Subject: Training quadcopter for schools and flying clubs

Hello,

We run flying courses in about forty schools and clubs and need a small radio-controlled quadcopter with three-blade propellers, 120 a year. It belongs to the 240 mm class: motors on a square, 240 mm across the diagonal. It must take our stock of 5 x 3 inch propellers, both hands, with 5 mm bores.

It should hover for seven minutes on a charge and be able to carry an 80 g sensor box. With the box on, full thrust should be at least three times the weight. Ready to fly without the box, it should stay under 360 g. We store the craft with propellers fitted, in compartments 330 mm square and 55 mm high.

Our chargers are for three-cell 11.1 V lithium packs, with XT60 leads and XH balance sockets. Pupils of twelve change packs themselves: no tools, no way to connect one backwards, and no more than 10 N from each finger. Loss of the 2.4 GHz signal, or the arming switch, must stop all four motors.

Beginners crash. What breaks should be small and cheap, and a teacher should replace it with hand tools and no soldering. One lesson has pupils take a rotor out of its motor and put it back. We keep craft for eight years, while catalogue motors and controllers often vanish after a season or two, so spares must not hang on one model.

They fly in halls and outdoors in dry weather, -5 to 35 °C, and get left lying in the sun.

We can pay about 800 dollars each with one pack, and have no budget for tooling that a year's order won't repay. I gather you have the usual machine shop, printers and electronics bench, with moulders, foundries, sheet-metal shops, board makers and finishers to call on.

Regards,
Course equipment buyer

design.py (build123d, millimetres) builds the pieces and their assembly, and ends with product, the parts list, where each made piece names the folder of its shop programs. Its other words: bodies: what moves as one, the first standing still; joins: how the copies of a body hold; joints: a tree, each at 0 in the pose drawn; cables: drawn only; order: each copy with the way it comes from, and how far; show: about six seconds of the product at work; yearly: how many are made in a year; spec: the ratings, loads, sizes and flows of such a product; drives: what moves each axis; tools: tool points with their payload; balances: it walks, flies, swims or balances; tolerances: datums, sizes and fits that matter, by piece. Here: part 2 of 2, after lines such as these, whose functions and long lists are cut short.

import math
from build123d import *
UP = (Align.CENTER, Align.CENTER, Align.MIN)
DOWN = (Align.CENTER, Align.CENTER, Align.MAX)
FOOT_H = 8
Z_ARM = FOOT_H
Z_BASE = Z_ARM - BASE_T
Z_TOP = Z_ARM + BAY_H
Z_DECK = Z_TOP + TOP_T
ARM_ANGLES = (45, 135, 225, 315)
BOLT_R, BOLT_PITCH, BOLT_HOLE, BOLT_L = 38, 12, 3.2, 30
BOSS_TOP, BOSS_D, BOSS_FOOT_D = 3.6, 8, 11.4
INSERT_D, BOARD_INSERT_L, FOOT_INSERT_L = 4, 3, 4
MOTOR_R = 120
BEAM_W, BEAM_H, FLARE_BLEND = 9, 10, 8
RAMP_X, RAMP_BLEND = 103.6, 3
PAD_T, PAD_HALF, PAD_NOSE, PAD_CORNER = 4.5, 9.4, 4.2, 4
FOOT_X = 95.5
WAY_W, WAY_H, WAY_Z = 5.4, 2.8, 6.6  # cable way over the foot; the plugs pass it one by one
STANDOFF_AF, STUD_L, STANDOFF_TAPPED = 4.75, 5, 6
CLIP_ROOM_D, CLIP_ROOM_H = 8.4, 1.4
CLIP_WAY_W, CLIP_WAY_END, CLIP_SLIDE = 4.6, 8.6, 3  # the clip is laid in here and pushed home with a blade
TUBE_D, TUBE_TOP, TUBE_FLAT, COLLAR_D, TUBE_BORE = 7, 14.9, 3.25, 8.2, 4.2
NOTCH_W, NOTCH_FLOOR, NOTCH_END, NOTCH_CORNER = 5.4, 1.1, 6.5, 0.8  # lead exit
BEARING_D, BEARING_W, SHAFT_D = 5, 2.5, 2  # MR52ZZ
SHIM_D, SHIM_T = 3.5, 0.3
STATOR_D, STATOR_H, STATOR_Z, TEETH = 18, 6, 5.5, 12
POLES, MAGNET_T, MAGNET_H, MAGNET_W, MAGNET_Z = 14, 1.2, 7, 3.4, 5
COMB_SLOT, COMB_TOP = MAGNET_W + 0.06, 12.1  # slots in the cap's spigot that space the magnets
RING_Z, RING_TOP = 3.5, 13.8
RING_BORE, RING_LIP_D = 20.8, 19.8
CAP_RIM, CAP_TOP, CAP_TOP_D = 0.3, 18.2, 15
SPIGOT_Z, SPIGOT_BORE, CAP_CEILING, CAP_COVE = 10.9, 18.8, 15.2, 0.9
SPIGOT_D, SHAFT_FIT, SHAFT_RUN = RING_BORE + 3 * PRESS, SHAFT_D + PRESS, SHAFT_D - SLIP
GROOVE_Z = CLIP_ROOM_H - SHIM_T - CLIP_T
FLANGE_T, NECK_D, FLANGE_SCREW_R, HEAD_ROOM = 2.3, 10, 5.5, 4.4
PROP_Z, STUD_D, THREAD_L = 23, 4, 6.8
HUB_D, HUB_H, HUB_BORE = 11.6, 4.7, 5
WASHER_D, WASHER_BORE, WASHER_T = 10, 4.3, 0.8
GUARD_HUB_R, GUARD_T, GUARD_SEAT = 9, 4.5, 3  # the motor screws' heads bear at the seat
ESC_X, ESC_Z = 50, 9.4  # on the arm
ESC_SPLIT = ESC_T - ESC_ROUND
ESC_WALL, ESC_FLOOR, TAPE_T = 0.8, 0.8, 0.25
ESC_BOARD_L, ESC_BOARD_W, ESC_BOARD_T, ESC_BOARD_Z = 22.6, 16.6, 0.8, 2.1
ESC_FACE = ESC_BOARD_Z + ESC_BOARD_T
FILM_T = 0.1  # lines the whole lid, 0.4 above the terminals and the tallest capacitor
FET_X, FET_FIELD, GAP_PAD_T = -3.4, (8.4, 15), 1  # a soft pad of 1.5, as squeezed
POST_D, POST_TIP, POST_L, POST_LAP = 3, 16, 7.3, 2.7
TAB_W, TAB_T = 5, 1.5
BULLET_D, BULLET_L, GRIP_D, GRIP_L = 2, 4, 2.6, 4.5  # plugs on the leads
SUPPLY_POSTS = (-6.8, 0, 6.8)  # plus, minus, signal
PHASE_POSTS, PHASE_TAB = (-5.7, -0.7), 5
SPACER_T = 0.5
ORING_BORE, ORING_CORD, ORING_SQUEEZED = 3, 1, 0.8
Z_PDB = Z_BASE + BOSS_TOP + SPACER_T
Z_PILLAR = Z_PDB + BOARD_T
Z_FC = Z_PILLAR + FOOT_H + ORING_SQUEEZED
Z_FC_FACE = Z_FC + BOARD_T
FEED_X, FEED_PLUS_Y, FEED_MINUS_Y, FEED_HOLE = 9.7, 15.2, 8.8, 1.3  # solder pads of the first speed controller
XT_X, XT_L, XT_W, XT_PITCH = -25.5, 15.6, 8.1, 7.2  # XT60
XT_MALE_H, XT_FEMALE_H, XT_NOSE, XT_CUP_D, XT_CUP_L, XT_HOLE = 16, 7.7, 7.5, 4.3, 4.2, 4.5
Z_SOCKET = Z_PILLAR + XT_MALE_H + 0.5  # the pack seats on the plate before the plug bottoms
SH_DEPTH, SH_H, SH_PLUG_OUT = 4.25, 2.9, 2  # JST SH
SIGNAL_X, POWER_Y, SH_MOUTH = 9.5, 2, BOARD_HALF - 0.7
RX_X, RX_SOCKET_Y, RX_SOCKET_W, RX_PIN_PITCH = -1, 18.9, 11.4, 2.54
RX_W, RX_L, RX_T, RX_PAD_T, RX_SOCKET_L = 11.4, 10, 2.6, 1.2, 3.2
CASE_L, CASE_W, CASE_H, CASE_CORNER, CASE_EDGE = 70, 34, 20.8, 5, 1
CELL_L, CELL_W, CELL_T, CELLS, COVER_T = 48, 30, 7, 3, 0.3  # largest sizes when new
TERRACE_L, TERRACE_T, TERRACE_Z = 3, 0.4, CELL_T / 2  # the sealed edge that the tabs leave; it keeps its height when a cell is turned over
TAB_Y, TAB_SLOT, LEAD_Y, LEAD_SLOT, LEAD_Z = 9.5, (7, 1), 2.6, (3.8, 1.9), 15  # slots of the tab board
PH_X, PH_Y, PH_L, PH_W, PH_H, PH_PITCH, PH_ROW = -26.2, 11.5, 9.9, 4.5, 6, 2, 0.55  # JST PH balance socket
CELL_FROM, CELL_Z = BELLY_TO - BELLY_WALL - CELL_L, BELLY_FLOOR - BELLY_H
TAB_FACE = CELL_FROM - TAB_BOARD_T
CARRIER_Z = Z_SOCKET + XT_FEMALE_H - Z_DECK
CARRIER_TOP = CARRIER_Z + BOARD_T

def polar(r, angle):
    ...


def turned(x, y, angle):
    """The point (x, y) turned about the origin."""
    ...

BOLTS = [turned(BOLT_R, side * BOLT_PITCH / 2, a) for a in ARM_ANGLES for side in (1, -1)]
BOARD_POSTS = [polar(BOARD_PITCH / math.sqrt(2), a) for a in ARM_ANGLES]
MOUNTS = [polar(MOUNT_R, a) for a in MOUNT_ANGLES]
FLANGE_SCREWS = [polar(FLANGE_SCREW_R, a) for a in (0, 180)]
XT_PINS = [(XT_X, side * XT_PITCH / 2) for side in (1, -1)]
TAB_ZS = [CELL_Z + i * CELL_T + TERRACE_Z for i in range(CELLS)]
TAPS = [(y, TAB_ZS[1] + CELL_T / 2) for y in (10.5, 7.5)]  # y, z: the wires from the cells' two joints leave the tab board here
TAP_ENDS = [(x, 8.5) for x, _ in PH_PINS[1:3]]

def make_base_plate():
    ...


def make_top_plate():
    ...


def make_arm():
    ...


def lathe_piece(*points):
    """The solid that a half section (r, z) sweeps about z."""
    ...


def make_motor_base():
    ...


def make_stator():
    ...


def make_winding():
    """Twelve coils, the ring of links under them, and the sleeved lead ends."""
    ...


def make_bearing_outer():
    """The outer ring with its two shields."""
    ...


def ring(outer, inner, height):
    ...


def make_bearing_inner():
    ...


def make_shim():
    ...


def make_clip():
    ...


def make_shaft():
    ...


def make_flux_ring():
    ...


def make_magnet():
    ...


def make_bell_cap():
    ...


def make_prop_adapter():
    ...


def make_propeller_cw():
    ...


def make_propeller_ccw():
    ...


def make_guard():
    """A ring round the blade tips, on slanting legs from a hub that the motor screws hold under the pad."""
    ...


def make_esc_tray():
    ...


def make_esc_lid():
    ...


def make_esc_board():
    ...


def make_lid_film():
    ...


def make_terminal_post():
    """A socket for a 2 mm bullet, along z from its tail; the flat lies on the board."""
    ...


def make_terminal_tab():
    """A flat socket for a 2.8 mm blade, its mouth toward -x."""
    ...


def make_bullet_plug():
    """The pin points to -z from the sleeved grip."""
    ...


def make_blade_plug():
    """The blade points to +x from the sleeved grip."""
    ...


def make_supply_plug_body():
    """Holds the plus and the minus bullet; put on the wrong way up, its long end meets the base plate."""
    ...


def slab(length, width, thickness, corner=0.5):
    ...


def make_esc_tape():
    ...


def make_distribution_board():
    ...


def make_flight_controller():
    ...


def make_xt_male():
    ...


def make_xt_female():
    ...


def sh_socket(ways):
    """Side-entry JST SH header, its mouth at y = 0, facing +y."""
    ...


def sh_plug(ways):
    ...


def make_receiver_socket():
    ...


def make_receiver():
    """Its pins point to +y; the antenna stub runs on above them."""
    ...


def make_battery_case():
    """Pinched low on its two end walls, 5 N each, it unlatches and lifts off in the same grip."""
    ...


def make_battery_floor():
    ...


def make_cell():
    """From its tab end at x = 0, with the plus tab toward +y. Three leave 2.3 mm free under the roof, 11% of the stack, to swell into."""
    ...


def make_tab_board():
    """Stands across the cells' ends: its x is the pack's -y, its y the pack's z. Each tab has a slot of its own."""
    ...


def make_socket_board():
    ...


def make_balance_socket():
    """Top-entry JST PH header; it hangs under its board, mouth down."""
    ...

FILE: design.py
# ================================================================ Standard parts
def pan_screw(d, length, head_d, head_h):
    with BuildPart() as screw:
        Cylinder(head_d / 2, head_h, align=UP)
        fillet(screw.edges().group_by(Axis.Z)[-1], head_h / 3)
        Cylinder(d / 2, length, align=DOWN)
        with Locations((0, 0, head_h)):  # cross recess
            for turn in (0, 90):
                Box(0.55 * head_d, 0.15 * head_d, 0.7 * head_h, rotation=(0, 0, turn), align=DOWN, mode=Mode.SUBTRACT)
    return screw.part


def hex_nut(d, flats, height):
    with BuildPart() as nut:
        with BuildSketch():
            RegularPolygon(flats / 2, 6, major_radius=False)
        extrude(amount=height)
        edge = 0.11 * d
        add(lathe_piece((d / 2, 0), (flats / 2, 0), (flats * 0.6, edge * 1.3), (flats * 0.6, height - edge * 1.3), (flats / 2, height), (d / 2, height)), mode=Mode.INTERSECT)
    return nut.part


def lock_nut(d, flats, hexagon, height):
    """ISO 10511: a hexagon under the rolled collar that holds the nylon ring."""
    with BuildPart() as nut:
        add(hex_nut(d, flats, hexagon))
        add(lathe_piece((d / 2, hexagon), (0.47 * flats, hexagon), (0.47 * flats, height - 0.5), (0.4 * flats, height), (d / 2, height)))
    return nut.part


def make_standoff():
    """M3 male-female; the stud points to -z."""
    with BuildPart() as standoff:
        with BuildSketch():
            RegularPolygon(STANDOFF_AF / 2, 6, major_radius=False)
        extrude(amount=FOOT_H)
        Cylinder(1.5, STUD_L, align=DOWN)
        with Locations((0, 0, FOOT_H)):
            Hole(1.5, STANDOFF_TAPPED)
    return standoff.part


def insert(length):
    return lathe_piece((1.5, 0), (INSERT_D / 2, 0), (INSERT_D / 2, -length), (1.5, -length))


def make_o_ring(bore):
    with BuildPart() as o_ring:
        Torus((bore + ORING_CORD) / 2, ORING_CORD / 2)
    return o_ring.part


# ================================================================ Places
FLIP = Rot(X=180)
ARMS = [Rot(Z=a) * Pos(Z=Z_ARM) for a in ARM_ANGLES]
MOTORS = [arm * Pos(MOTOR_R, 0, PAD_T) for arm in ARMS]
ROTORS = [motor * Rot(Z=-45) for motor in MOTORS]
ESC_ON_ARM = Location(Plane((ESC_X, BEAM_W + TAPE_T, ESC_Z), (-1, 0, 0), (0, 1, 0)))
ESCS = [arm * ESC_ON_ARM for arm in ARMS]
SIDES = [Rot(Z=a - 45) for a in ARM_ANGLES]
POSTS = [Location(Plane((way * (POST_TIP - POST_L), y, ESC_FACE), (0, 0, -1), (way, 0, 0))) for way, row in ((1, SUPPLY_POSTS), (-1, PHASE_POSTS)) for y in row]
BEARING_ZS = (CLIP_ROOM_H, TUBE_TOP - BEARING_W)
SIGNAL_PORTS = [side * Pos(SIGNAL_X, SH_MOUTH, Z_FC_FACE) for side in SIDES]
POWER_PORTS = [Pos(SH_MOUTH, POWER_Y, z) * Rot(Z=-90) for z in (Z_PILLAR, Z_FC_FACE)]
RX_Y = RX_SOCKET_Y - (RX_SOCKET_L + RX_L) / 2
CELL_ZS = [Z_DECK + CELL_Z + i * CELL_T for i in range(CELLS)]
# The middle cell is turned over, so that each plus tab lies under the next cell's minus tab
CELL_PLACES = [Pos(CELL_FROM, 0, z + CELL_T) * FLIP if i % 2 else Pos(CELL_FROM, 0, z) for i, z in enumerate(CELL_ZS)]
BULLETS = [POSTS[i] * Pos(Z=POST_L) for i in (0, 1, 3, 4)]  # plus, minus and two phases

if __name__ == "__main__":
    arm, guard, standoff, o_ring = make_arm(), make_guard(), make_standoff(), make_o_ring(ORING_BORE)
    motor_base, stator, winding, shaft, shim, clip = make_motor_base(), make_stator(), make_winding(), make_shaft(), make_shim(), make_clip()
    outer_ring, inner_ring, flux_ring, magnet, bell_cap, adapter = make_bearing_outer(), make_bearing_inner(), make_flux_ring(), make_magnet(), make_bell_cap(), make_prop_adapter()
    cw, ccw, washer, preload_ring = make_propeller_cw(), make_propeller_ccw(), ring(WASHER_D, WASHER_BORE, WASHER_T), make_o_ring(SHAFT_D)
    cell, cell_pad = make_cell(), slab(TERRACE_L, CELL_W - 2, CELL_T - TERRACE_Z - TERRACE_T / 2)
    film, bullet, blade_plug, supply_body = make_lid_film(), make_bullet_plug(), make_blade_plug(), make_supply_plug_body()
    esc_tray, esc_lid, esc_board, esc_tape, post, tab = make_esc_tray(), make_esc_lid(), make_esc_board(), make_esc_tape(), make_terminal_post(), make_terminal_tab()
    gap_pad, spacer, board_insert, foot_insert = slab(*FET_FIELD, GAP_PAD_T), ring(7, 3.2, SPACER_T), insert(BOARD_INSERT_L), insert(FOOT_INSERT_L)
    frame_screw, board_screw = pan_screw(3, BOLT_L, 5.6, 2.4), pan_screw(3, 8, 5.6, 2.4)
    motor_screw, adapter_screw, frame_nut, prop_nut = pan_screw(2, 10, 4, 1.6), pan_screw(2, 5, 4, 1.6), hex_nut(3, 5.5, 2.4), lock_nut(4, 7, 3.2, 5)
    signal_socket, signal_plug, power_socket, power_plug = sh_socket(2), sh_plug(2), sh_socket(3), sh_plug(3)
    assembly = Compound(children=[
        Pos(Z=Z_BASE) * make_base_plate(),  # Base plate-1
        Pos(Z=Z_TOP) * make_top_plate(),  # Top plate-1
        *[place * arm for place in ARMS],  # Arm
        *[place * Pos(MOTOR_R, 0) * guard for place in ARMS],  # Guard
        *[Pos(x, y, Z_DECK) * frame_screw for x, y in BOLTS],  # Frame screw
        *[Pos(x, y, Z_BASE) * FLIP * frame_nut for x, y in BOLTS],  # Frame nut
        *[place * Pos(FOOT_X, BEAM_W / 2) * FLIP * foot_insert for place in ARMS],  # Foot insert
        *[place * Pos(FOOT_X, BEAM_W / 2) * Rot(Z=15) * FLIP * standoff for place in ARMS],  # Foot
        *[place * motor_base for place in MOTORS],  # Motor base
        *[place * Pos(x, y, -GUARD_SEAT - PAD_T) * FLIP * motor_screw for place in MOTORS for x, y in MOUNTS],  # Motor screw
        *[place * Pos(Z=STATOR_Z) * stator for place in MOTORS],  # Stator
        *[place * Pos(Z=STATOR_Z) * winding for place in MOTORS],  # Winding
        *[place * Pos(Z=z) * outer_ring for place in MOTORS for z in BEARING_ZS],  # Bearing outer ring
        *[place * Pos(Z=z) * inner_ring for place in ROTORS for z in BEARING_ZS],  # Bearing inner ring
        *[place * shaft for place in ROTORS],  # Shaft
        *[place * Pos(Z=z) * shim for place in ROTORS for z in (CLIP_ROOM_H - SHIM_T, TUBE_TOP)],  # Shim
        *[place * Pos(Z=CAP_CEILING + ORING_SQUEEZED / 2) * preload_ring for place in ROTORS],  # Shaft O-ring
        *[place * Pos(Z=GROOVE_Z) * Rot(Z=-90) * clip for place in MOTORS],  # Shaft clip
        *[place * flux_ring for place in ROTORS],  # Flux ring
        *[place * Rot(Z=360 * i / POLES) * Pos(Z=MAGNET_Z) * magnet for place in ROTORS for i in range(POLES)],  # Magnet
        *[place * bell_cap for place in ROTORS],  # Bell cap
        *[place * adapter for place in ROTORS],  # Prop adapter
        *[place * Pos(x, y, CAP_TOP + FLANGE_T) * adapter_screw for place in ROTORS for x, y in FLANGE_SCREWS],  # Adapter screw
        *[place * Pos(Z=PROP_Z) * ccw for place in ROTORS[0::2]],  # Propeller CCW
        *[place * Pos(Z=PROP_Z) * cw for place in ROTORS[1::2]],  # Propeller CW
        *[place * Pos(Z=PROP_Z + HUB_H) * washer for place in ROTORS],  # Prop washer
        *[place * Pos(Z=PROP_Z + HUB_H + WASHER_T) * prop_nut for place in ROTORS],  # Prop nut
        *[place * Pos(Z=-TAPE_T) * esc_tape for place in ESCS],  # ESC tape
        *[place * esc_tray for place in ESCS],  # ESC tray
        *[place * Pos(Z=ESC_BOARD_Z) * esc_board for place in ESCS],  # ESC board
        *[place * spot * post for place in ESCS for spot in POSTS],  # Terminal post
        *[place * Pos(POST_L / 2 - POST_TIP, PHASE_TAB, ESC_FACE) * tab for place in ESCS],  # Terminal tab
        *[place * Pos(FET_X, 0, ESC_SPLIT - FILM_T - GAP_PAD_T) * gap_pad for place in ESCS],  # Thermal pad
        *[place * Pos(Z=ESC_SPLIT - FILM_T) * film for place in ESCS],  # Lid film
        *[place * Pos(Z=ESC_SPLIT) * esc_lid for place in ESCS],  # ESC lid
        *[place * spot * bullet for place in ESCS for spot in BULLETS],  # Bullet plug
        *[place * Pos(-POST_TIP, PHASE_TAB, ESC_FACE + TAB_T / 2) * blade_plug for place in ESCS],  # Blade plug
        *[place * Pos(POST_TIP, 0, ESC_FACE) * Rot(Y=90) * supply_body for place in ESCS],  # Supply plug body
        *[Pos(x, y, Z_BASE + BOSS_TOP) * board_insert for x, y in BOARD_POSTS],  # Board insert
        *[Pos(x, y, Z_BASE + BOSS_TOP) * spacer for x, y in BOARD_POSTS],  # Spacer
        Pos(Z=Z_PDB) * make_distribution_board(),  # Distribution board-1
        Pos(XT_X, 0, Z_PILLAR) * make_xt_male(),  # Battery plug-1
        *[Pos(x, y, Z_PILLAR) * standoff for x, y in BOARD_POSTS],  # Pillar
        *[Pos(x, y, z) * o_ring for z in (Z_FC - ORING_SQUEEZED / 2, Z_FC_FACE + ORING_SQUEEZED / 2) for x, y in BOARD_POSTS],  # O-ring
        Pos(Z=Z_FC) * make_flight_controller(),  # Flight controller-1
        *[Pos(x, y, Z_FC_FACE + ORING_SQUEEZED) * board_screw for x, y in BOARD_POSTS],  # Board screw
        *[place * signal_socket for place in SIGNAL_PORTS],  # Signal socket
        *[place * signal_plug for place in SIGNAL_PORTS],  # Signal plug
        *[place * power_socket for place in POWER_PORTS],  # Power socket
        *[place * power_plug for place in POWER_PORTS],  # Power plug
        Pos(RX_X, RX_SOCKET_Y, Z_FC_FACE) * make_receiver_socket(),  # Receiver socket-1
        Pos(RX_X, RX_Y, Z_FC_FACE) * slab(RX_W - 2, RX_L - 2, RX_PAD_T),  # Receiver pad-1
        Pos(RX_X, RX_Y, Z_FC_FACE + RX_PAD_T) * make_receiver(),  # Receiver-1
        Pos(Z=Z_DECK) * make_battery_case(),  # Battery case-1
        Pos(Z=Z_DECK) * make_battery_floor(),  # Battery floor-1
        *[place * cell for place in CELL_PLACES],  # Cell
        *[Pos(CELL_FROM + TERRACE_L / 2, 0, Z_DECK + z + TERRACE_T / 2) * cell_pad for z in TAB_ZS],  # Cell pad
        Pos(CELL_FROM + CELL_L / 2, 0, CELL_ZS[-1] + CELL_T) * slab(CELL_L, CELL_W - 2, COVER_T),  # Cell cover-1
        Location(Plane((CELL_FROM, 0, Z_DECK), (0, -1, 0), (-1, 0, 0))) * make_tab_board(),  # Tab board-1
        Pos(Z=Z_DECK + CARRIER_Z) * make_socket_board(),  # Socket board-1
        Pos(PH_X, PH_Y, Z_DECK + CARRIER_Z) * make_balance_socket(),  # Balance socket-1
        Pos(XT_X, 0, Z_SOCKET) * make_xt_female(),  # Battery socket-1
    ])


# ================================================================ Product
FOUR = range(1, 5)


def copies(piece, each, number):
    """The names of the copies of a piece that belong to one of the four corners."""
    return [f"{piece}-{each * (number - 1) + i}" for i in range(1, each + 1)]


def every(piece, count):
    return copies(piece, count, 1)


def propeller_of(n):
    return f"Propeller {'CCW' if n % 2 else 'CW'}-{(n + 1) // 2}"


def spot(place, point):
    return [round(v, 3) for v in (place * Pos(*point)).position]


def way(place, direction):
    return [round(v, 4) for v in Vector((place * Pos(*direction)).position - place.position).normalized()]


def cable(d, finish, place, *stations):
    return {"d": d, "finish": finish, "through": [["frame", spot(place, at), way(place, heading)] for at, heading in stations]}


def thread(male, d, pitch, start, end):
    return {"male": male, "d": d, "pitch": pitch, "from": [0, 0, start], "to": [0, 0, end]}


def put(names, direction, travel=30):
    return {"put": [names] if isinstance(names, str) else names, "from": direction, "travel": travel}


ABOVE, BELOW = [0, 0, 1], [0, 0, -1]


def corner_joins(n):
    lower, upper = 2 * n - 1, 2 * n
    posts, bullets = copies("Terminal post", 5, n), copies("Bullet plug", 4, n)
    return [
        [f"Foot insert-{n}", f"Arm-{n}", "press"], [f"Board insert-{n}", "Base plate-1", "press"],  # knurled, and melted in with an iron
        [f"Stator-{n}", f"Motor base-{n}", "glue"],  # all of the motor's bonds are of high-temperature grades, good to 180 C
        *[[f"Bearing outer ring-{i}", f"Motor base-{n}", "glue"] for i in (lower, upper)],  # retaining compound; the shaft slides into the inner rings
        [f"Shaft-{n}", f"Bell cap-{n}", "press"], [f"Bell cap-{n}", f"Flux ring-{n}", "press"], [f"Shaft clip-{n}", f"Shaft-{n}", "snap"],
        *[[magnet, f"Flux ring-{n}", "glue"] for magnet in copies("Magnet", POLES, n)],
        *[[terminal, f"ESC board-{n}", "solder"] for terminal in [*posts, f"Terminal tab-{n}"]],
        [f"ESC board-{n}", f"ESC tray-{n}", "glue"], [f"Lid film-{n}", f"ESC lid-{n}", "glue"], [f"Thermal pad-{n}", f"Lid film-{n}", "glue"], [f"ESC lid-{n}", f"ESC tray-{n}", "glue"],
        *[[bullet, f"Supply plug body-{n}", "glue"] for bullet in bullets[:2]],
        *[[plug, socket, "press"] for plug, socket in zip([*bullets, f"Blade plug-{n}"], [*posts[:2], *posts[3:], f"Terminal tab-{n}"])],  # spring contacts, plugged in by hand
        [f"ESC tape-{n}", f"ESC tray-{n}", "glue"], [f"ESC tape-{n}", f"Arm-{n}", "glue"],
        [f"Signal socket-{n}", "Flight controller-1", "solder"], [f"Signal plug-{n}", f"Signal socket-{n}", "press"],  # plugged in by hand, held by its friction lock
    ]


def corner_steps(n):
    """Bell, motor and speed controller are built aside, and go on their arm; the arm goes on the base, and its supply is plugged in."""
    lower, upper = 2 * n - 1, 2 * n
    flank, out, bullets = way(ARMS[n - 1], (0, 1, 0)), way(ARMS[n - 1], (1, 0, 0)), copies("Bullet plug", 4, n)
    toward_axis = lambda i: way(ROTORS[n - 1], (*polar(-1, 360 * i / POLES), 0))
    return [
        # Each magnet drops over the ring's lip into its slot. With its adapter on, the bell is balanced with putty to G6.3.
        {"group": f"bell {n}", "steps": [
            {"put": [f"Bell cap-{n}"]}, put(f"Shaft-{n}", BELOW), put(f"Flux ring-{n}", BELOW),
            *[{"put": [magnet], "path": [[0.8 * v for v in toward_axis(i)], [0, 0, -20]]} for i, magnet in enumerate(copies("Magnet", POLES, n))],
            put(f"Prop adapter-{n}", ABOVE), put(copies("Adapter screw", 2, n), ABOVE), put(f"Shaft O-ring-{n}", BELOW), put(f"Shim-{upper}", BELOW)]},
        {"group": f"motor {n}", "steps": [
            {"put": [f"Motor base-{n}"]}, put([f"Bearing outer ring-{lower}", f"Bearing inner ring-{lower}"], BELOW), put([f"Bearing outer ring-{upper}", f"Bearing inner ring-{upper}"], ABOVE),
            put([f"Stator-{n}", f"Winding-{n}"], ABOVE), put(f"@bell {n}", ABOVE), put(f"Shim-{lower}", BELOW),
            {"put": [f"Shaft clip-{n}"], "path": [[CLIP_SLIDE * v for v in flank], [0, 0, -10]]}]},
        {"group": f"ESC circuit {n}", "steps": [{"put": [f"ESC board-{n}"]}, put([*copies("Terminal post", 5, n), f"Terminal tab-{n}"], flank)]},
        {"group": f"ESC cover {n}", "steps": [{"put": [f"ESC lid-{n}"]}, *[put(f"{piece}-{n}", [-v for v in flank]) for piece in ("Lid film", "Thermal pad")]]},
        {"group": f"ESC {n}", "steps": [{"put": [f"ESC tray-{n}"]}, put(f"@ESC circuit {n}", flank), put(f"@ESC cover {n}", flank), put(f"ESC tape-{n}", [-v for v in flank])]},
        {"group": f"arm {n}", "steps": [
            {"put": [f"Arm-{n}"]}, put(f"Foot insert-{n}", BELOW), put(f"Foot-{n}", BELOW), put(f"@motor {n}", ABOVE), put(f"Guard-{n}", BELOW), put(copies("Motor screw", 3, n), BELOW), put(f"@ESC {n}", flank),
            {"put": [*bullets[2:], f"Blade plug-{n}"], "path": [[(BULLET_L + 1) * v for v in out], [20 * v for v in flank]]}]},
        put(f"@arm {n}", ABOVE, 50),
        {"group": f"supply plug {n}", "steps": [{"put": [f"Supply plug body-{n}"]}, put(bullets[:2], [-v for v in out], 15)]},
        {"put": [f"@supply plug {n}"], "path": [[-(BULLET_L + 0.1) * v for v in out], [0, 0, 30]]},
    ]


def corner_cables(n):
    arm, side = ARMS[n - 1], SIDES[n - 1]
    out, south, inward = (1, 0, 0), (0, -1, 0), (-1, -1, 0)
    axis_y, tip, mid = BEAM_W + TAPE_T + ESC_FACE, ESC_X + POST_TIP + GRIP_L, BEAM_W / 2
    low, middle, high = (ESC_Z + y for y in (*PHASE_POSTS, PHASE_TAB))
    end = MOTOR_R - NOTCH_END - 0.4  # under the winding's lead ends
    run = lambda y: [((FOOT_X - 2, y, WAY_Z), out), ((RAMP_X, y, WAY_Z), out), ((end - 3, y, WAY_Z), out), ((end, y, WAY_Z + 0.2), (1, 0, 0.15))]
    plus, minus, signal = ((*turned(ESC_X - POST_TIP - grip, axis_y, 45), Z_ARM + ESC_Z + y) for y, grip in zip(SUPPLY_POSTS, (GRIP_L, GRIP_L, 0)))
    return [
        cable(1.5, "black rubber", arm, ((tip, axis_y, low), out), ((79.1, 9, 5.1), (1, -1.3, 0.2)), ((85.6, 6.3, 5.3), out), *run(mid)),
        cable(1.5, "black rubber", arm, ((tip, axis_y, middle), out), ((78.2, 8.5, 6.7), (1, -1.7, -0.2)), ((84.9, 5.1, 6.3), out), *run(mid - 1.6)),
        cable(1.5, "black rubber", arm, ((tip, axis_y + TAB_T / 2, high), out), ((76.8, 12.2, 10.3), (1, -0.8, -2.1)), ((80.6, 8.5, 7.1), (1, -1.1, -0.1)), ((89.2, 6.4, 7.2), out), *run(mid + 1.6)),
        cable(1.8, "red rubber", side, (plus, inward), ((FEED_X, 23, Z_PILLAR + 0.9), south), ((FEED_X, FEED_PLUS_Y, Z_PILLAR + 0.9), south)),
        cable(1.8, "black rubber", side, (minus, inward), ((FEED_X, 23, 16.4), (0, -1, -0.3)), ((FEED_X, FEED_MINUS_Y, Z_PILLAR + 0.9), (0, -1, -0.3))),
        cable(0.9, "white rubber", side, (signal, inward), ((SIGNAL_X + 0.5, SH_MOUTH + SH_PLUG_OUT, Z_FC_FACE + SH_H / 2), south)),
    ]


def power_lead(pin, finish):
    x, y, low, high = SH_MOUTH + SH_PLUG_OUT, POWER_Y + pin, Z_PILLAR + SH_H / 2, Z_FC_FACE + SH_H / 2
    return cable(0.9, finish, Pos(), ((x, y, low), (1, 0, 0)), ((x + (high - low) / 2, y, (low + high) / 2), (0, 0, 1)), ((x, y, high), (-1, 0, 0)))


def pack_leads():
    """Six straight tabs into their slots; two sleeved flat braids to the XT60; two balance wires."""
    deck, west, down = Pos(Z=Z_DECK), (-1, 0, 0), (0, 0, -1)
    return [
        *[cable(0.2, "nickel", deck, ((CELL_FROM, y, z), west), ((TAB_FACE - 0.3, y, z), west)) for z in TAB_ZS for y in (-TAB_Y, TAB_Y)],
        *[cable(1.7, finish, deck, ((TAB_FACE, math.copysign(LEAD_Y, y), LEAD_Z), west), ((x, y, CARRIER_Z + XT_CUP_L), down)) for (x, y), finish in zip(XT_PINS, ("red rubber", "black rubber"))],
        *[cable(0.8, finish, deck, ((TAB_FACE, *tap), west), ((*end, CARRIER_TOP), down)) for tap, end, finish in zip(TAPS, TAP_ENDS, ("blue rubber", "yellow rubber"))],
    ]


STANDOFF = {"bought": "nylon hex standoff M3 x 8, male-female, stud 5", "material": "PA6", "grams": 0.2, "finish": "#9a9eb8 plastic",
            "threads": [thread(True, 3, 0.5, 0, -STUD_L), thread(False, 3, 0.5, FOOT_H, FOOT_H - STANDOFF_TAPPED)]}
MOTOR_KIT = "frameless brushless outrunner motor kit 1806, 12N14P, 2300 rpm/V, 11.1 V, 10 A peak, class H winding 180 C"  # a wound stator; its magnets come loose, and are listed apart
BEARING = "ball bearing MR52ZZ 2x5x2.5"
PROPELLER = {"material": "PC", "finish": "#0808d0 plastic", "grams": 4}

product = {
    "name": "240 mm quadcopter with three-blade propellers",
    "yearly": 120,
    "pieces": {
        "Base plate": {"folder": "base_plate", "material": "ASA", "finish": "#c9c9c9 plastic"},
        "Top plate": {"folder": "top_plate", "material": "ASA", "finish": "#c9c9c9 plastic"},
        "Arm": {"folder": "arm", "material": "PA12", "finish": "#868c8c plastic"},
        "Guard": {"folder": "guard", "material": "PA12", "finish": "#868c8c plastic"},
        "Motor base": {"folder": "motor_base", "material": "aluminium 6061-T6", "finish": "#c00808 anodised"},
        "Shaft": {"folder": "shaft", "material": "stainless steel 420", "finish": "stainless steel"},
        "Flux ring": {"folder": "flux_ring", "material": "free-cutting steel 11SMnPb30", "finish": "#9c0404 paint"},
        "Bell cap": {"folder": "bell_cap", "material": "aluminium 6061-T6", "finish": "#d80808 anodised"},
        "Prop adapter": {"folder": "prop_adapter", "material": "aluminium 7075-T6", "finish": "aluminium"},
        "ESC tray": {"folder": "esc_tray", "material": "PA12", "finish": "#a8aec8 plastic"},
        "ESC lid": {"folder": "esc_lid", "material": "aluminium 6061-T6", "finish": "#1c1c1c anodised"},
        "ESC board": {"folder": "esc_board", "material": "FR4", "finish": "green plastic"},
        "Supply plug body": {"folder": "supply_plug_body", "material": "PA12", "finish": "#c9c9c9 plastic"},
        "Distribution board": {"folder": "distribution_board", "material": "FR4", "finish": "#5c6890 plastic"},
        "Flight controller": {"folder": "flight_controller", "material": "FR4", "finish": "#5c6890 plastic"},
        "Battery case": {"folder": "battery_case", "material": "PA12", "finish": "#c9c9c9 plastic"},
        "Battery floor": {"folder": "battery_floor", "material": "PA12", "finish": "#c9c9c9 plastic"},
        "Tab board": {"folder": "tab_board", "material": "FR4", "finish": "green plastic"},
        "Socket board": {"folder": "socket_board", "material": "FR4", "finish": "green plastic"},
        "Propeller CW": {"bought": "three-blade propeller 5 x 3 in, clockwise, bore 5, injection-moulded and balanced", **PROPELLER},
        "Propeller CCW": {"bought": "three-blade propeller 5 x 3 in, anticlockwise, bore 5, injection-moulded and balanced", **PROPELLER},
        "Frame screw": {"bought": "ISO7045 M3x30"},
        "Frame nut": {"bought": "ISO4032 M3"},
        "Motor screw": {"bought": "ISO7045 M2x10"},
        "Adapter screw": {"bought": "ISO7045 M2x5"},
        "Board screw": {"bought": "ISO7045 M3x8"},
        "Prop nut": {"bought": "ISO10511 M4"},
        "Prop washer": {"bought": "anodised aluminium washer 4.3 x 10 x 0.8", "material": "aluminium 6061-T6", "finish": "#0808d0 anodised", "grams": 0.14},
        "Foot insert": {"bought": "INSERT M3x4"},
        "Board insert": {"bought": "INSERT M3x3"},
        "Spacer": {"bought": "NYLON M3"},
        "O-ring": {"bought": "ORING 3x1"},
        "Shaft O-ring": {"bought": "O-ring 2 x 1, FKM 70", "material": "rubber FKM", "finish": "black rubber", "grams": 0.01},  # squeezed by a fifth, about 8 N; the stack's scatter of 0.1 either way leaves it 10 to 30%
        "Shaft clip": {"bought": "DIN6799 1.5"},
        "Foot": STANDOFF,
        "Pillar": STANDOFF,
        "Stator": {"bought": MOTOR_KIT, "material": "electrical steel M270-35A", "finish": "#56605a paint", "grams": 5},
        "Winding": {"bought": MOTOR_KIT, "material": "copper", "finish": "copper", "grams": 3},
        "Magnet": {"bought": "arc magnet NdFeB N48SH 7 x 3.4 x 1.2", "material": "steel", "finish": "nickel", "grams": 0.22},
        "Bearing outer ring": {"bought": BEARING, "material": "bearing steel 100Cr6", "finish": "steel", "grams": 0.14},
        "Bearing inner ring": {"bought": BEARING, "material": "bearing steel 100Cr6", "finish": "steel", "grams": 0.06},
        "Shim": {"bought": "brass shim washer 2 x 3.5 x 0.3", "material": "brass C260", "finish": "brass", "grams": 0.01},
        "ESC tape": {"bought": "double-sided acrylic foam tape 0.25, die-cut", "material": "foam", "finish": "dark grey plastic", "grams": 0.03},
        "Thermal pad": {"bought": "self-adhesive silicone thermal pad 8.4 x 15 x 1.5, 3 W/mK", "material": "silicone", "finish": "grey rubber", "grams": 0.3},
        "Lid film": {"bought": "self-adhesive insulating polyester film 0.1, 4 kV, die-cut", "material": "PET", "finish": "#c88a20 plastic", "grams": 0.05},
        "Terminal post": {"bought": "gold-plated socket for a 2 mm bullet plug, with solder tail, 15 A", "material": "brass C360", "finish": "brass", "grams": 0.25},
        "Terminal tab": {"bought": "flat receptacle for a 2.8 x 0.5 blade, with solder tail, 15 A", "material": "brass C260", "finish": "brass", "grams": 0.3},
        "Bullet plug": {"bought": "gold-plated 2 mm bullet plug, sleeved, 15 A", "material": "brass C360", "finish": "black plastic", "grams": 0.2},
        "Blade plug": {"bought": "2.8 x 0.5 blade terminal, sleeved, 15 A", "material": "brass C260", "finish": "black plastic", "grams": 0.15},
        "Battery plug": {"bought": "XT60 male plug, 30 A, 60 A peak", "material": "PA6", "finish": "yellow plastic", "grams": 3.4},
        "Battery socket": {"bought": "XT60 female socket, 30 A, 60 A peak", "material": "PA6", "finish": "yellow plastic", "grams": 3.4},
        "Signal socket": {"bought": "JST SH header SM02B-SRSS-TB", "material": "PA6", "finish": "white plastic", "grams": 0.06},
        "Signal plug": {"bought": "JST SH plug SHR-02V-S", "material": "PA6", "finish": "white plastic", "grams": 0.04},
        "Power socket": {"bought": "JST SH header SM03B-SRSS-TB", "material": "PA6", "finish": "white plastic", "grams": 0.08},
        "Power plug": {"bought": "JST SH plug SHR-03V-S", "material": "PA6", "finish": "white plastic", "grams": 0.05},
        "Receiver socket": {"bought": "low-profile side-entry socket strip 4 x 2.54", "material": "PA6", "finish": "#c86058 plastic", "grams": 0.3},
        "Receiver": {"bought": "2.4 GHz radio receiver module 5 V 0.3 W with pin header and stub antenna", "material": "FR4", "finish": "black plastic", "grams": 0.8},
        "Receiver pad": {"bought": "double-sided foam tape 1.2", "material": "foam", "finish": "dark grey plastic", "grams": 0.03},
        "Balance socket": {"bought": "JST PH header B4B-PH-K-S", "material": "PA6", "finish": "white plastic", "grams": 0.2},
        "Cell": {"bought": "LiPo pouch cell 703048, 3.7 V 750 mAh 95C, tabs on the middle plane", "material": "lithium polymer", "finish": "aluminium", "grams": 20.2},
        "Cell pad": {"bought": "self-adhesive foam strip 3 x 3.5 x 28", "material": "foam", "finish": "dark grey plastic", "grams": 0.02},  # parts one cell's tabs from the next, and the top cell from the braids' ends
        "Cell cover": {"bought": "self-adhesive glass-epoxy guard sheet 48 x 28 x 0.3", "material": "FR4", "finish": "#c9c9c9 plastic", "grams": 0.7},
    },
    "bodies": {"frame": ["Base plate-1"], **{f"rotor {n}": [
        *[f"{piece}-{n}" for piece in ("Shaft", "Shaft clip", "Shaft O-ring", "Flux ring", "Bell cap", "Prop adapter", "Prop washer", "Prop nut")], propeller_of(n),
        *copies("Bearing inner ring", 2, n), *copies("Shim", 2, n), *copies("Magnet", POLES, n), *copies("Adapter screw", 2, n)] for n in FOUR}},
    # Frame screws take 0.15 N m; board screws go 0.8 of a turn past touch, which squeezes the O-rings by a fifth.
    # Propeller nuts lock by their nylon rings, and take 0.3 N m more than these: 375 N on a seat of 49 mm2 is 8 MPa, and drives 0.35 N m by friction.
    # Frame nuts, feet, and motor, adapter and board screws take a removable, plastic-safe threadlocker, for which no join stands
    "joins": [
        *[join for n in FOUR for join in corner_joins(n)],
        ["Battery plug-1", "Distribution board-1", "solder"], ["Power socket-1", "Distribution board-1", "solder"], ["Power socket-2", "Flight controller-1", "solder"],
        ["Power plug-1", "Power socket-1", "press"], ["Power plug-2", "Power socket-2", "press"],  # friction locks
        ["Receiver socket-1", "Flight controller-1", "solder"], ["Receiver pad-1", "Flight controller-1", "glue"], ["Receiver-1", "Receiver pad-1", "glue"], ["Receiver-1", "Receiver socket-1", "press"],  # its pins sit in spring contacts
        ["Battery socket-1", "Socket board-1", "solder"], ["Balance socket-1", "Socket board-1", "solder"],
        ["Cell-1", "Battery floor-1", "glue"], ["Cell-2", "Cell-1", "glue"], ["Cell-3", "Cell-2", "glue"], ["Cell cover-1", "Cell-3", "glue"],  # the cells are taped face to face
        *[[f"Cell pad-{i}", other, "glue"] for i in range(1, CELLS + 1) for other in (f"Cell-{i}", "Tab board-1")],
        ["Battery floor-1", "Battery case-1", "glue"], ["Battery case-1", "Top plate-1", "snap"],  # the pack is changed as a whole
    ],
    "joints": [{"name": f"spin {n}", "type": "hinge", "on": "frame", "moves": f"rotor {n}", "at": spot(MOTORS[n - 1], (0, 0, STATOR_Z)), "axis": [0, 0, 1]} for n in FOUR],
    # 4.15 mN m per ampere and 0.4 A idle: 7.6 A rated, 10 A peak. A propeller lifts 360 g at 18,000 rpm, and hovers at 8,900 rpm on 13 W.
    # The flight controller scales the throttle by the pack's voltage, so that a full pack gives no more.
    "drives": [{"joint": f"spin {n}", "by": [f"Stator-{n}", f"Flux ring-{n}"], "rated": 0.03, "peak": 0.04, "speed": 108000, "brake": False} for n in FOUR],
    # The payload rides on the pack, under a rubber band from one T-hook to the other.
    "tools": [{"on": "Battery case-1", "at": [0, 0, Z_DECK + CASE_H], "payload_kg": 0.08}],
    "balances": True,

    # Rails:
    #   VBAT 11.1 V, 4.7 A in hover, 31 A rated, 41 A peak: three cells (71 A), tab board, two braids of 4 mm2, XT60 (60 A peak), distribution board.
    #     As in every flight pack, no switch or fuse can open it in the air. The charger guards and balances each cell through the balance socket
    #     and a PH to XH lead; in flight the controller warns at 3.5 V a cell, and lands at 3.3 V.
    #   +5V, 1 A: step-down converter on the distribution board; three-wire JST SH lead (5 V, ground, battery sense) to the flight controller.
    #   +3V3, 0.6 A: regulator on the flight controller, for processor and gyroscope; each speed controller has its own.
    # Motors 1 to 4: speed controller of the same number (12 A), fed by a red and a black 20 AWG lead from the distribution board with a keyed plug,
    #   commanded by a white 28 AWG lead with a JST SH plug at the flight controller, and joined to its winding by three plugged 22 AWG phase wires inside the arm.
    #   It senses speed and position on the phase wires, and keeps its output within 2 V of the back-EMF, so that spinning up takes no more than 12 A.
    #   The direction of each motor is set in its firmware; there are no brakes or encoders.
    # Sensors: gyroscope (with notch filters that follow the rotors), accelerometer and battery divider on the flight controller; receiver in its socket.
    # Service: USB Micro-B on the flight controller; a TVS array at the socket guards both data lines and VBUS.
    # Stop: the transmitter's arming switch or loss of signal cuts all four drives; pulling the battery opens VBAT.
    # All wires; they come into the open only beside the speed controllers
    "cables": [
        *[lead for n in FOUR for lead in corner_cables(n)],
        power_lead(-1, "red rubber"), power_lead(0, "black rubber"), power_lead(1, "yellow rubber"),
        *pack_leads(),
    ],
    # Every lead is soldered on the bench, before its board or motor is fitted. The phase wires are threaded through the arm before its motor goes on.
    "order": [
        {"put": ["Base plate-1"]}, put(every("Board insert", 4), ABOVE), put(every("Spacer", 4), ABOVE),
        {"group": "power", "steps": [{"put": ["Distribution board-1"]}, put(["Battery plug-1", "Power socket-1"], ABOVE), put("Power plug-1", [1, 0, 0], 10)]},
        put("@power", ABOVE), put(every("Pillar", 4), ABOVE),
        *[step for n in FOUR for step in corner_steps(n)],
        put(copies("O-ring", 4, 1), ABOVE),
        {"group": "control", "steps": [
            {"put": ["Flight controller-1"]}, put([*every("Signal socket", 4), "Power socket-2", "Receiver socket-1", "Receiver pad-1"], ABOVE),
            {"put": ["Receiver-1"], "path": [[0, -3, 0], [0, 0, 15]]}]},
        put("@control", ABOVE), put(copies("O-ring", 4, 2), ABOVE), put(every("Board screw", 4), ABOVE),
        *[{"put": [plug], "path": [[4 * v for v in way(port, (0, 1, 0))], [0, 0, 20]]} for plug, port in zip([*every("Signal plug", 4), "Power plug-2"], [*SIGNAL_PORTS, POWER_PORTS[1]])],
        put("Top plate-1", ABOVE), put(every("Frame screw", 8), ABOVE, 40), put(every("Frame nut", 8), BELOW, 10),
        {"group": "battery outlet", "steps": [{"put": ["Socket board-1"]}, put(["Battery socket-1", "Balance socket-1"], BELOW)]},
        {"group": "cells", "steps": [
            {"put": ["Cell-1"]}, *[put(cell, ABOVE) for cell in every("Cell", CELLS)[1:]], put(every("Cell pad", CELLS), [-1, 0, 0], 10), put("Tab board-1", [-1, 0, 0], 10), put("Cell cover-1", ABOVE)]},
        {"group": "battery", "steps": [{"put": ["Battery floor-1"]}, put("@cells", ABOVE), put("@battery outlet", ABOVE), put("Battery case-1", ABOVE)]},
        put("@battery", ABOVE, 40),
        put([propeller_of(n) for n in FOUR], ABOVE), put(every("Prop washer", 4), ABOVE), put(every("Prop nut", 4), ABOVE),
    ],
    "show": [
        {"move": {f"spin {n}": (1 if n % 2 else -1) * 360 for n in FOUR}, "seconds": 1.5},
        {"move": {f"spin {n}": (1 if n % 2 else -1) * 3600 for n in FOUR}, "seconds": 4.5, "steady": True},
    ],
    # The flux ring stays tight on the cap's spigot in frost.
    "tolerances": {piece: {"features": [{"at": [d / 2, 0, (COMB_TOP + RING_TOP) / 2], "size": size}]} for piece, d, size in (("Flux ring", RING_BORE, "H7"), ("Bell cap", SPIGOT_D, "h7"))},
    "spec": {"grams": 351, "volts": 11.1, "watts": 52, "run_hours": 0.12, "size": [None, None, 52.3]},
}
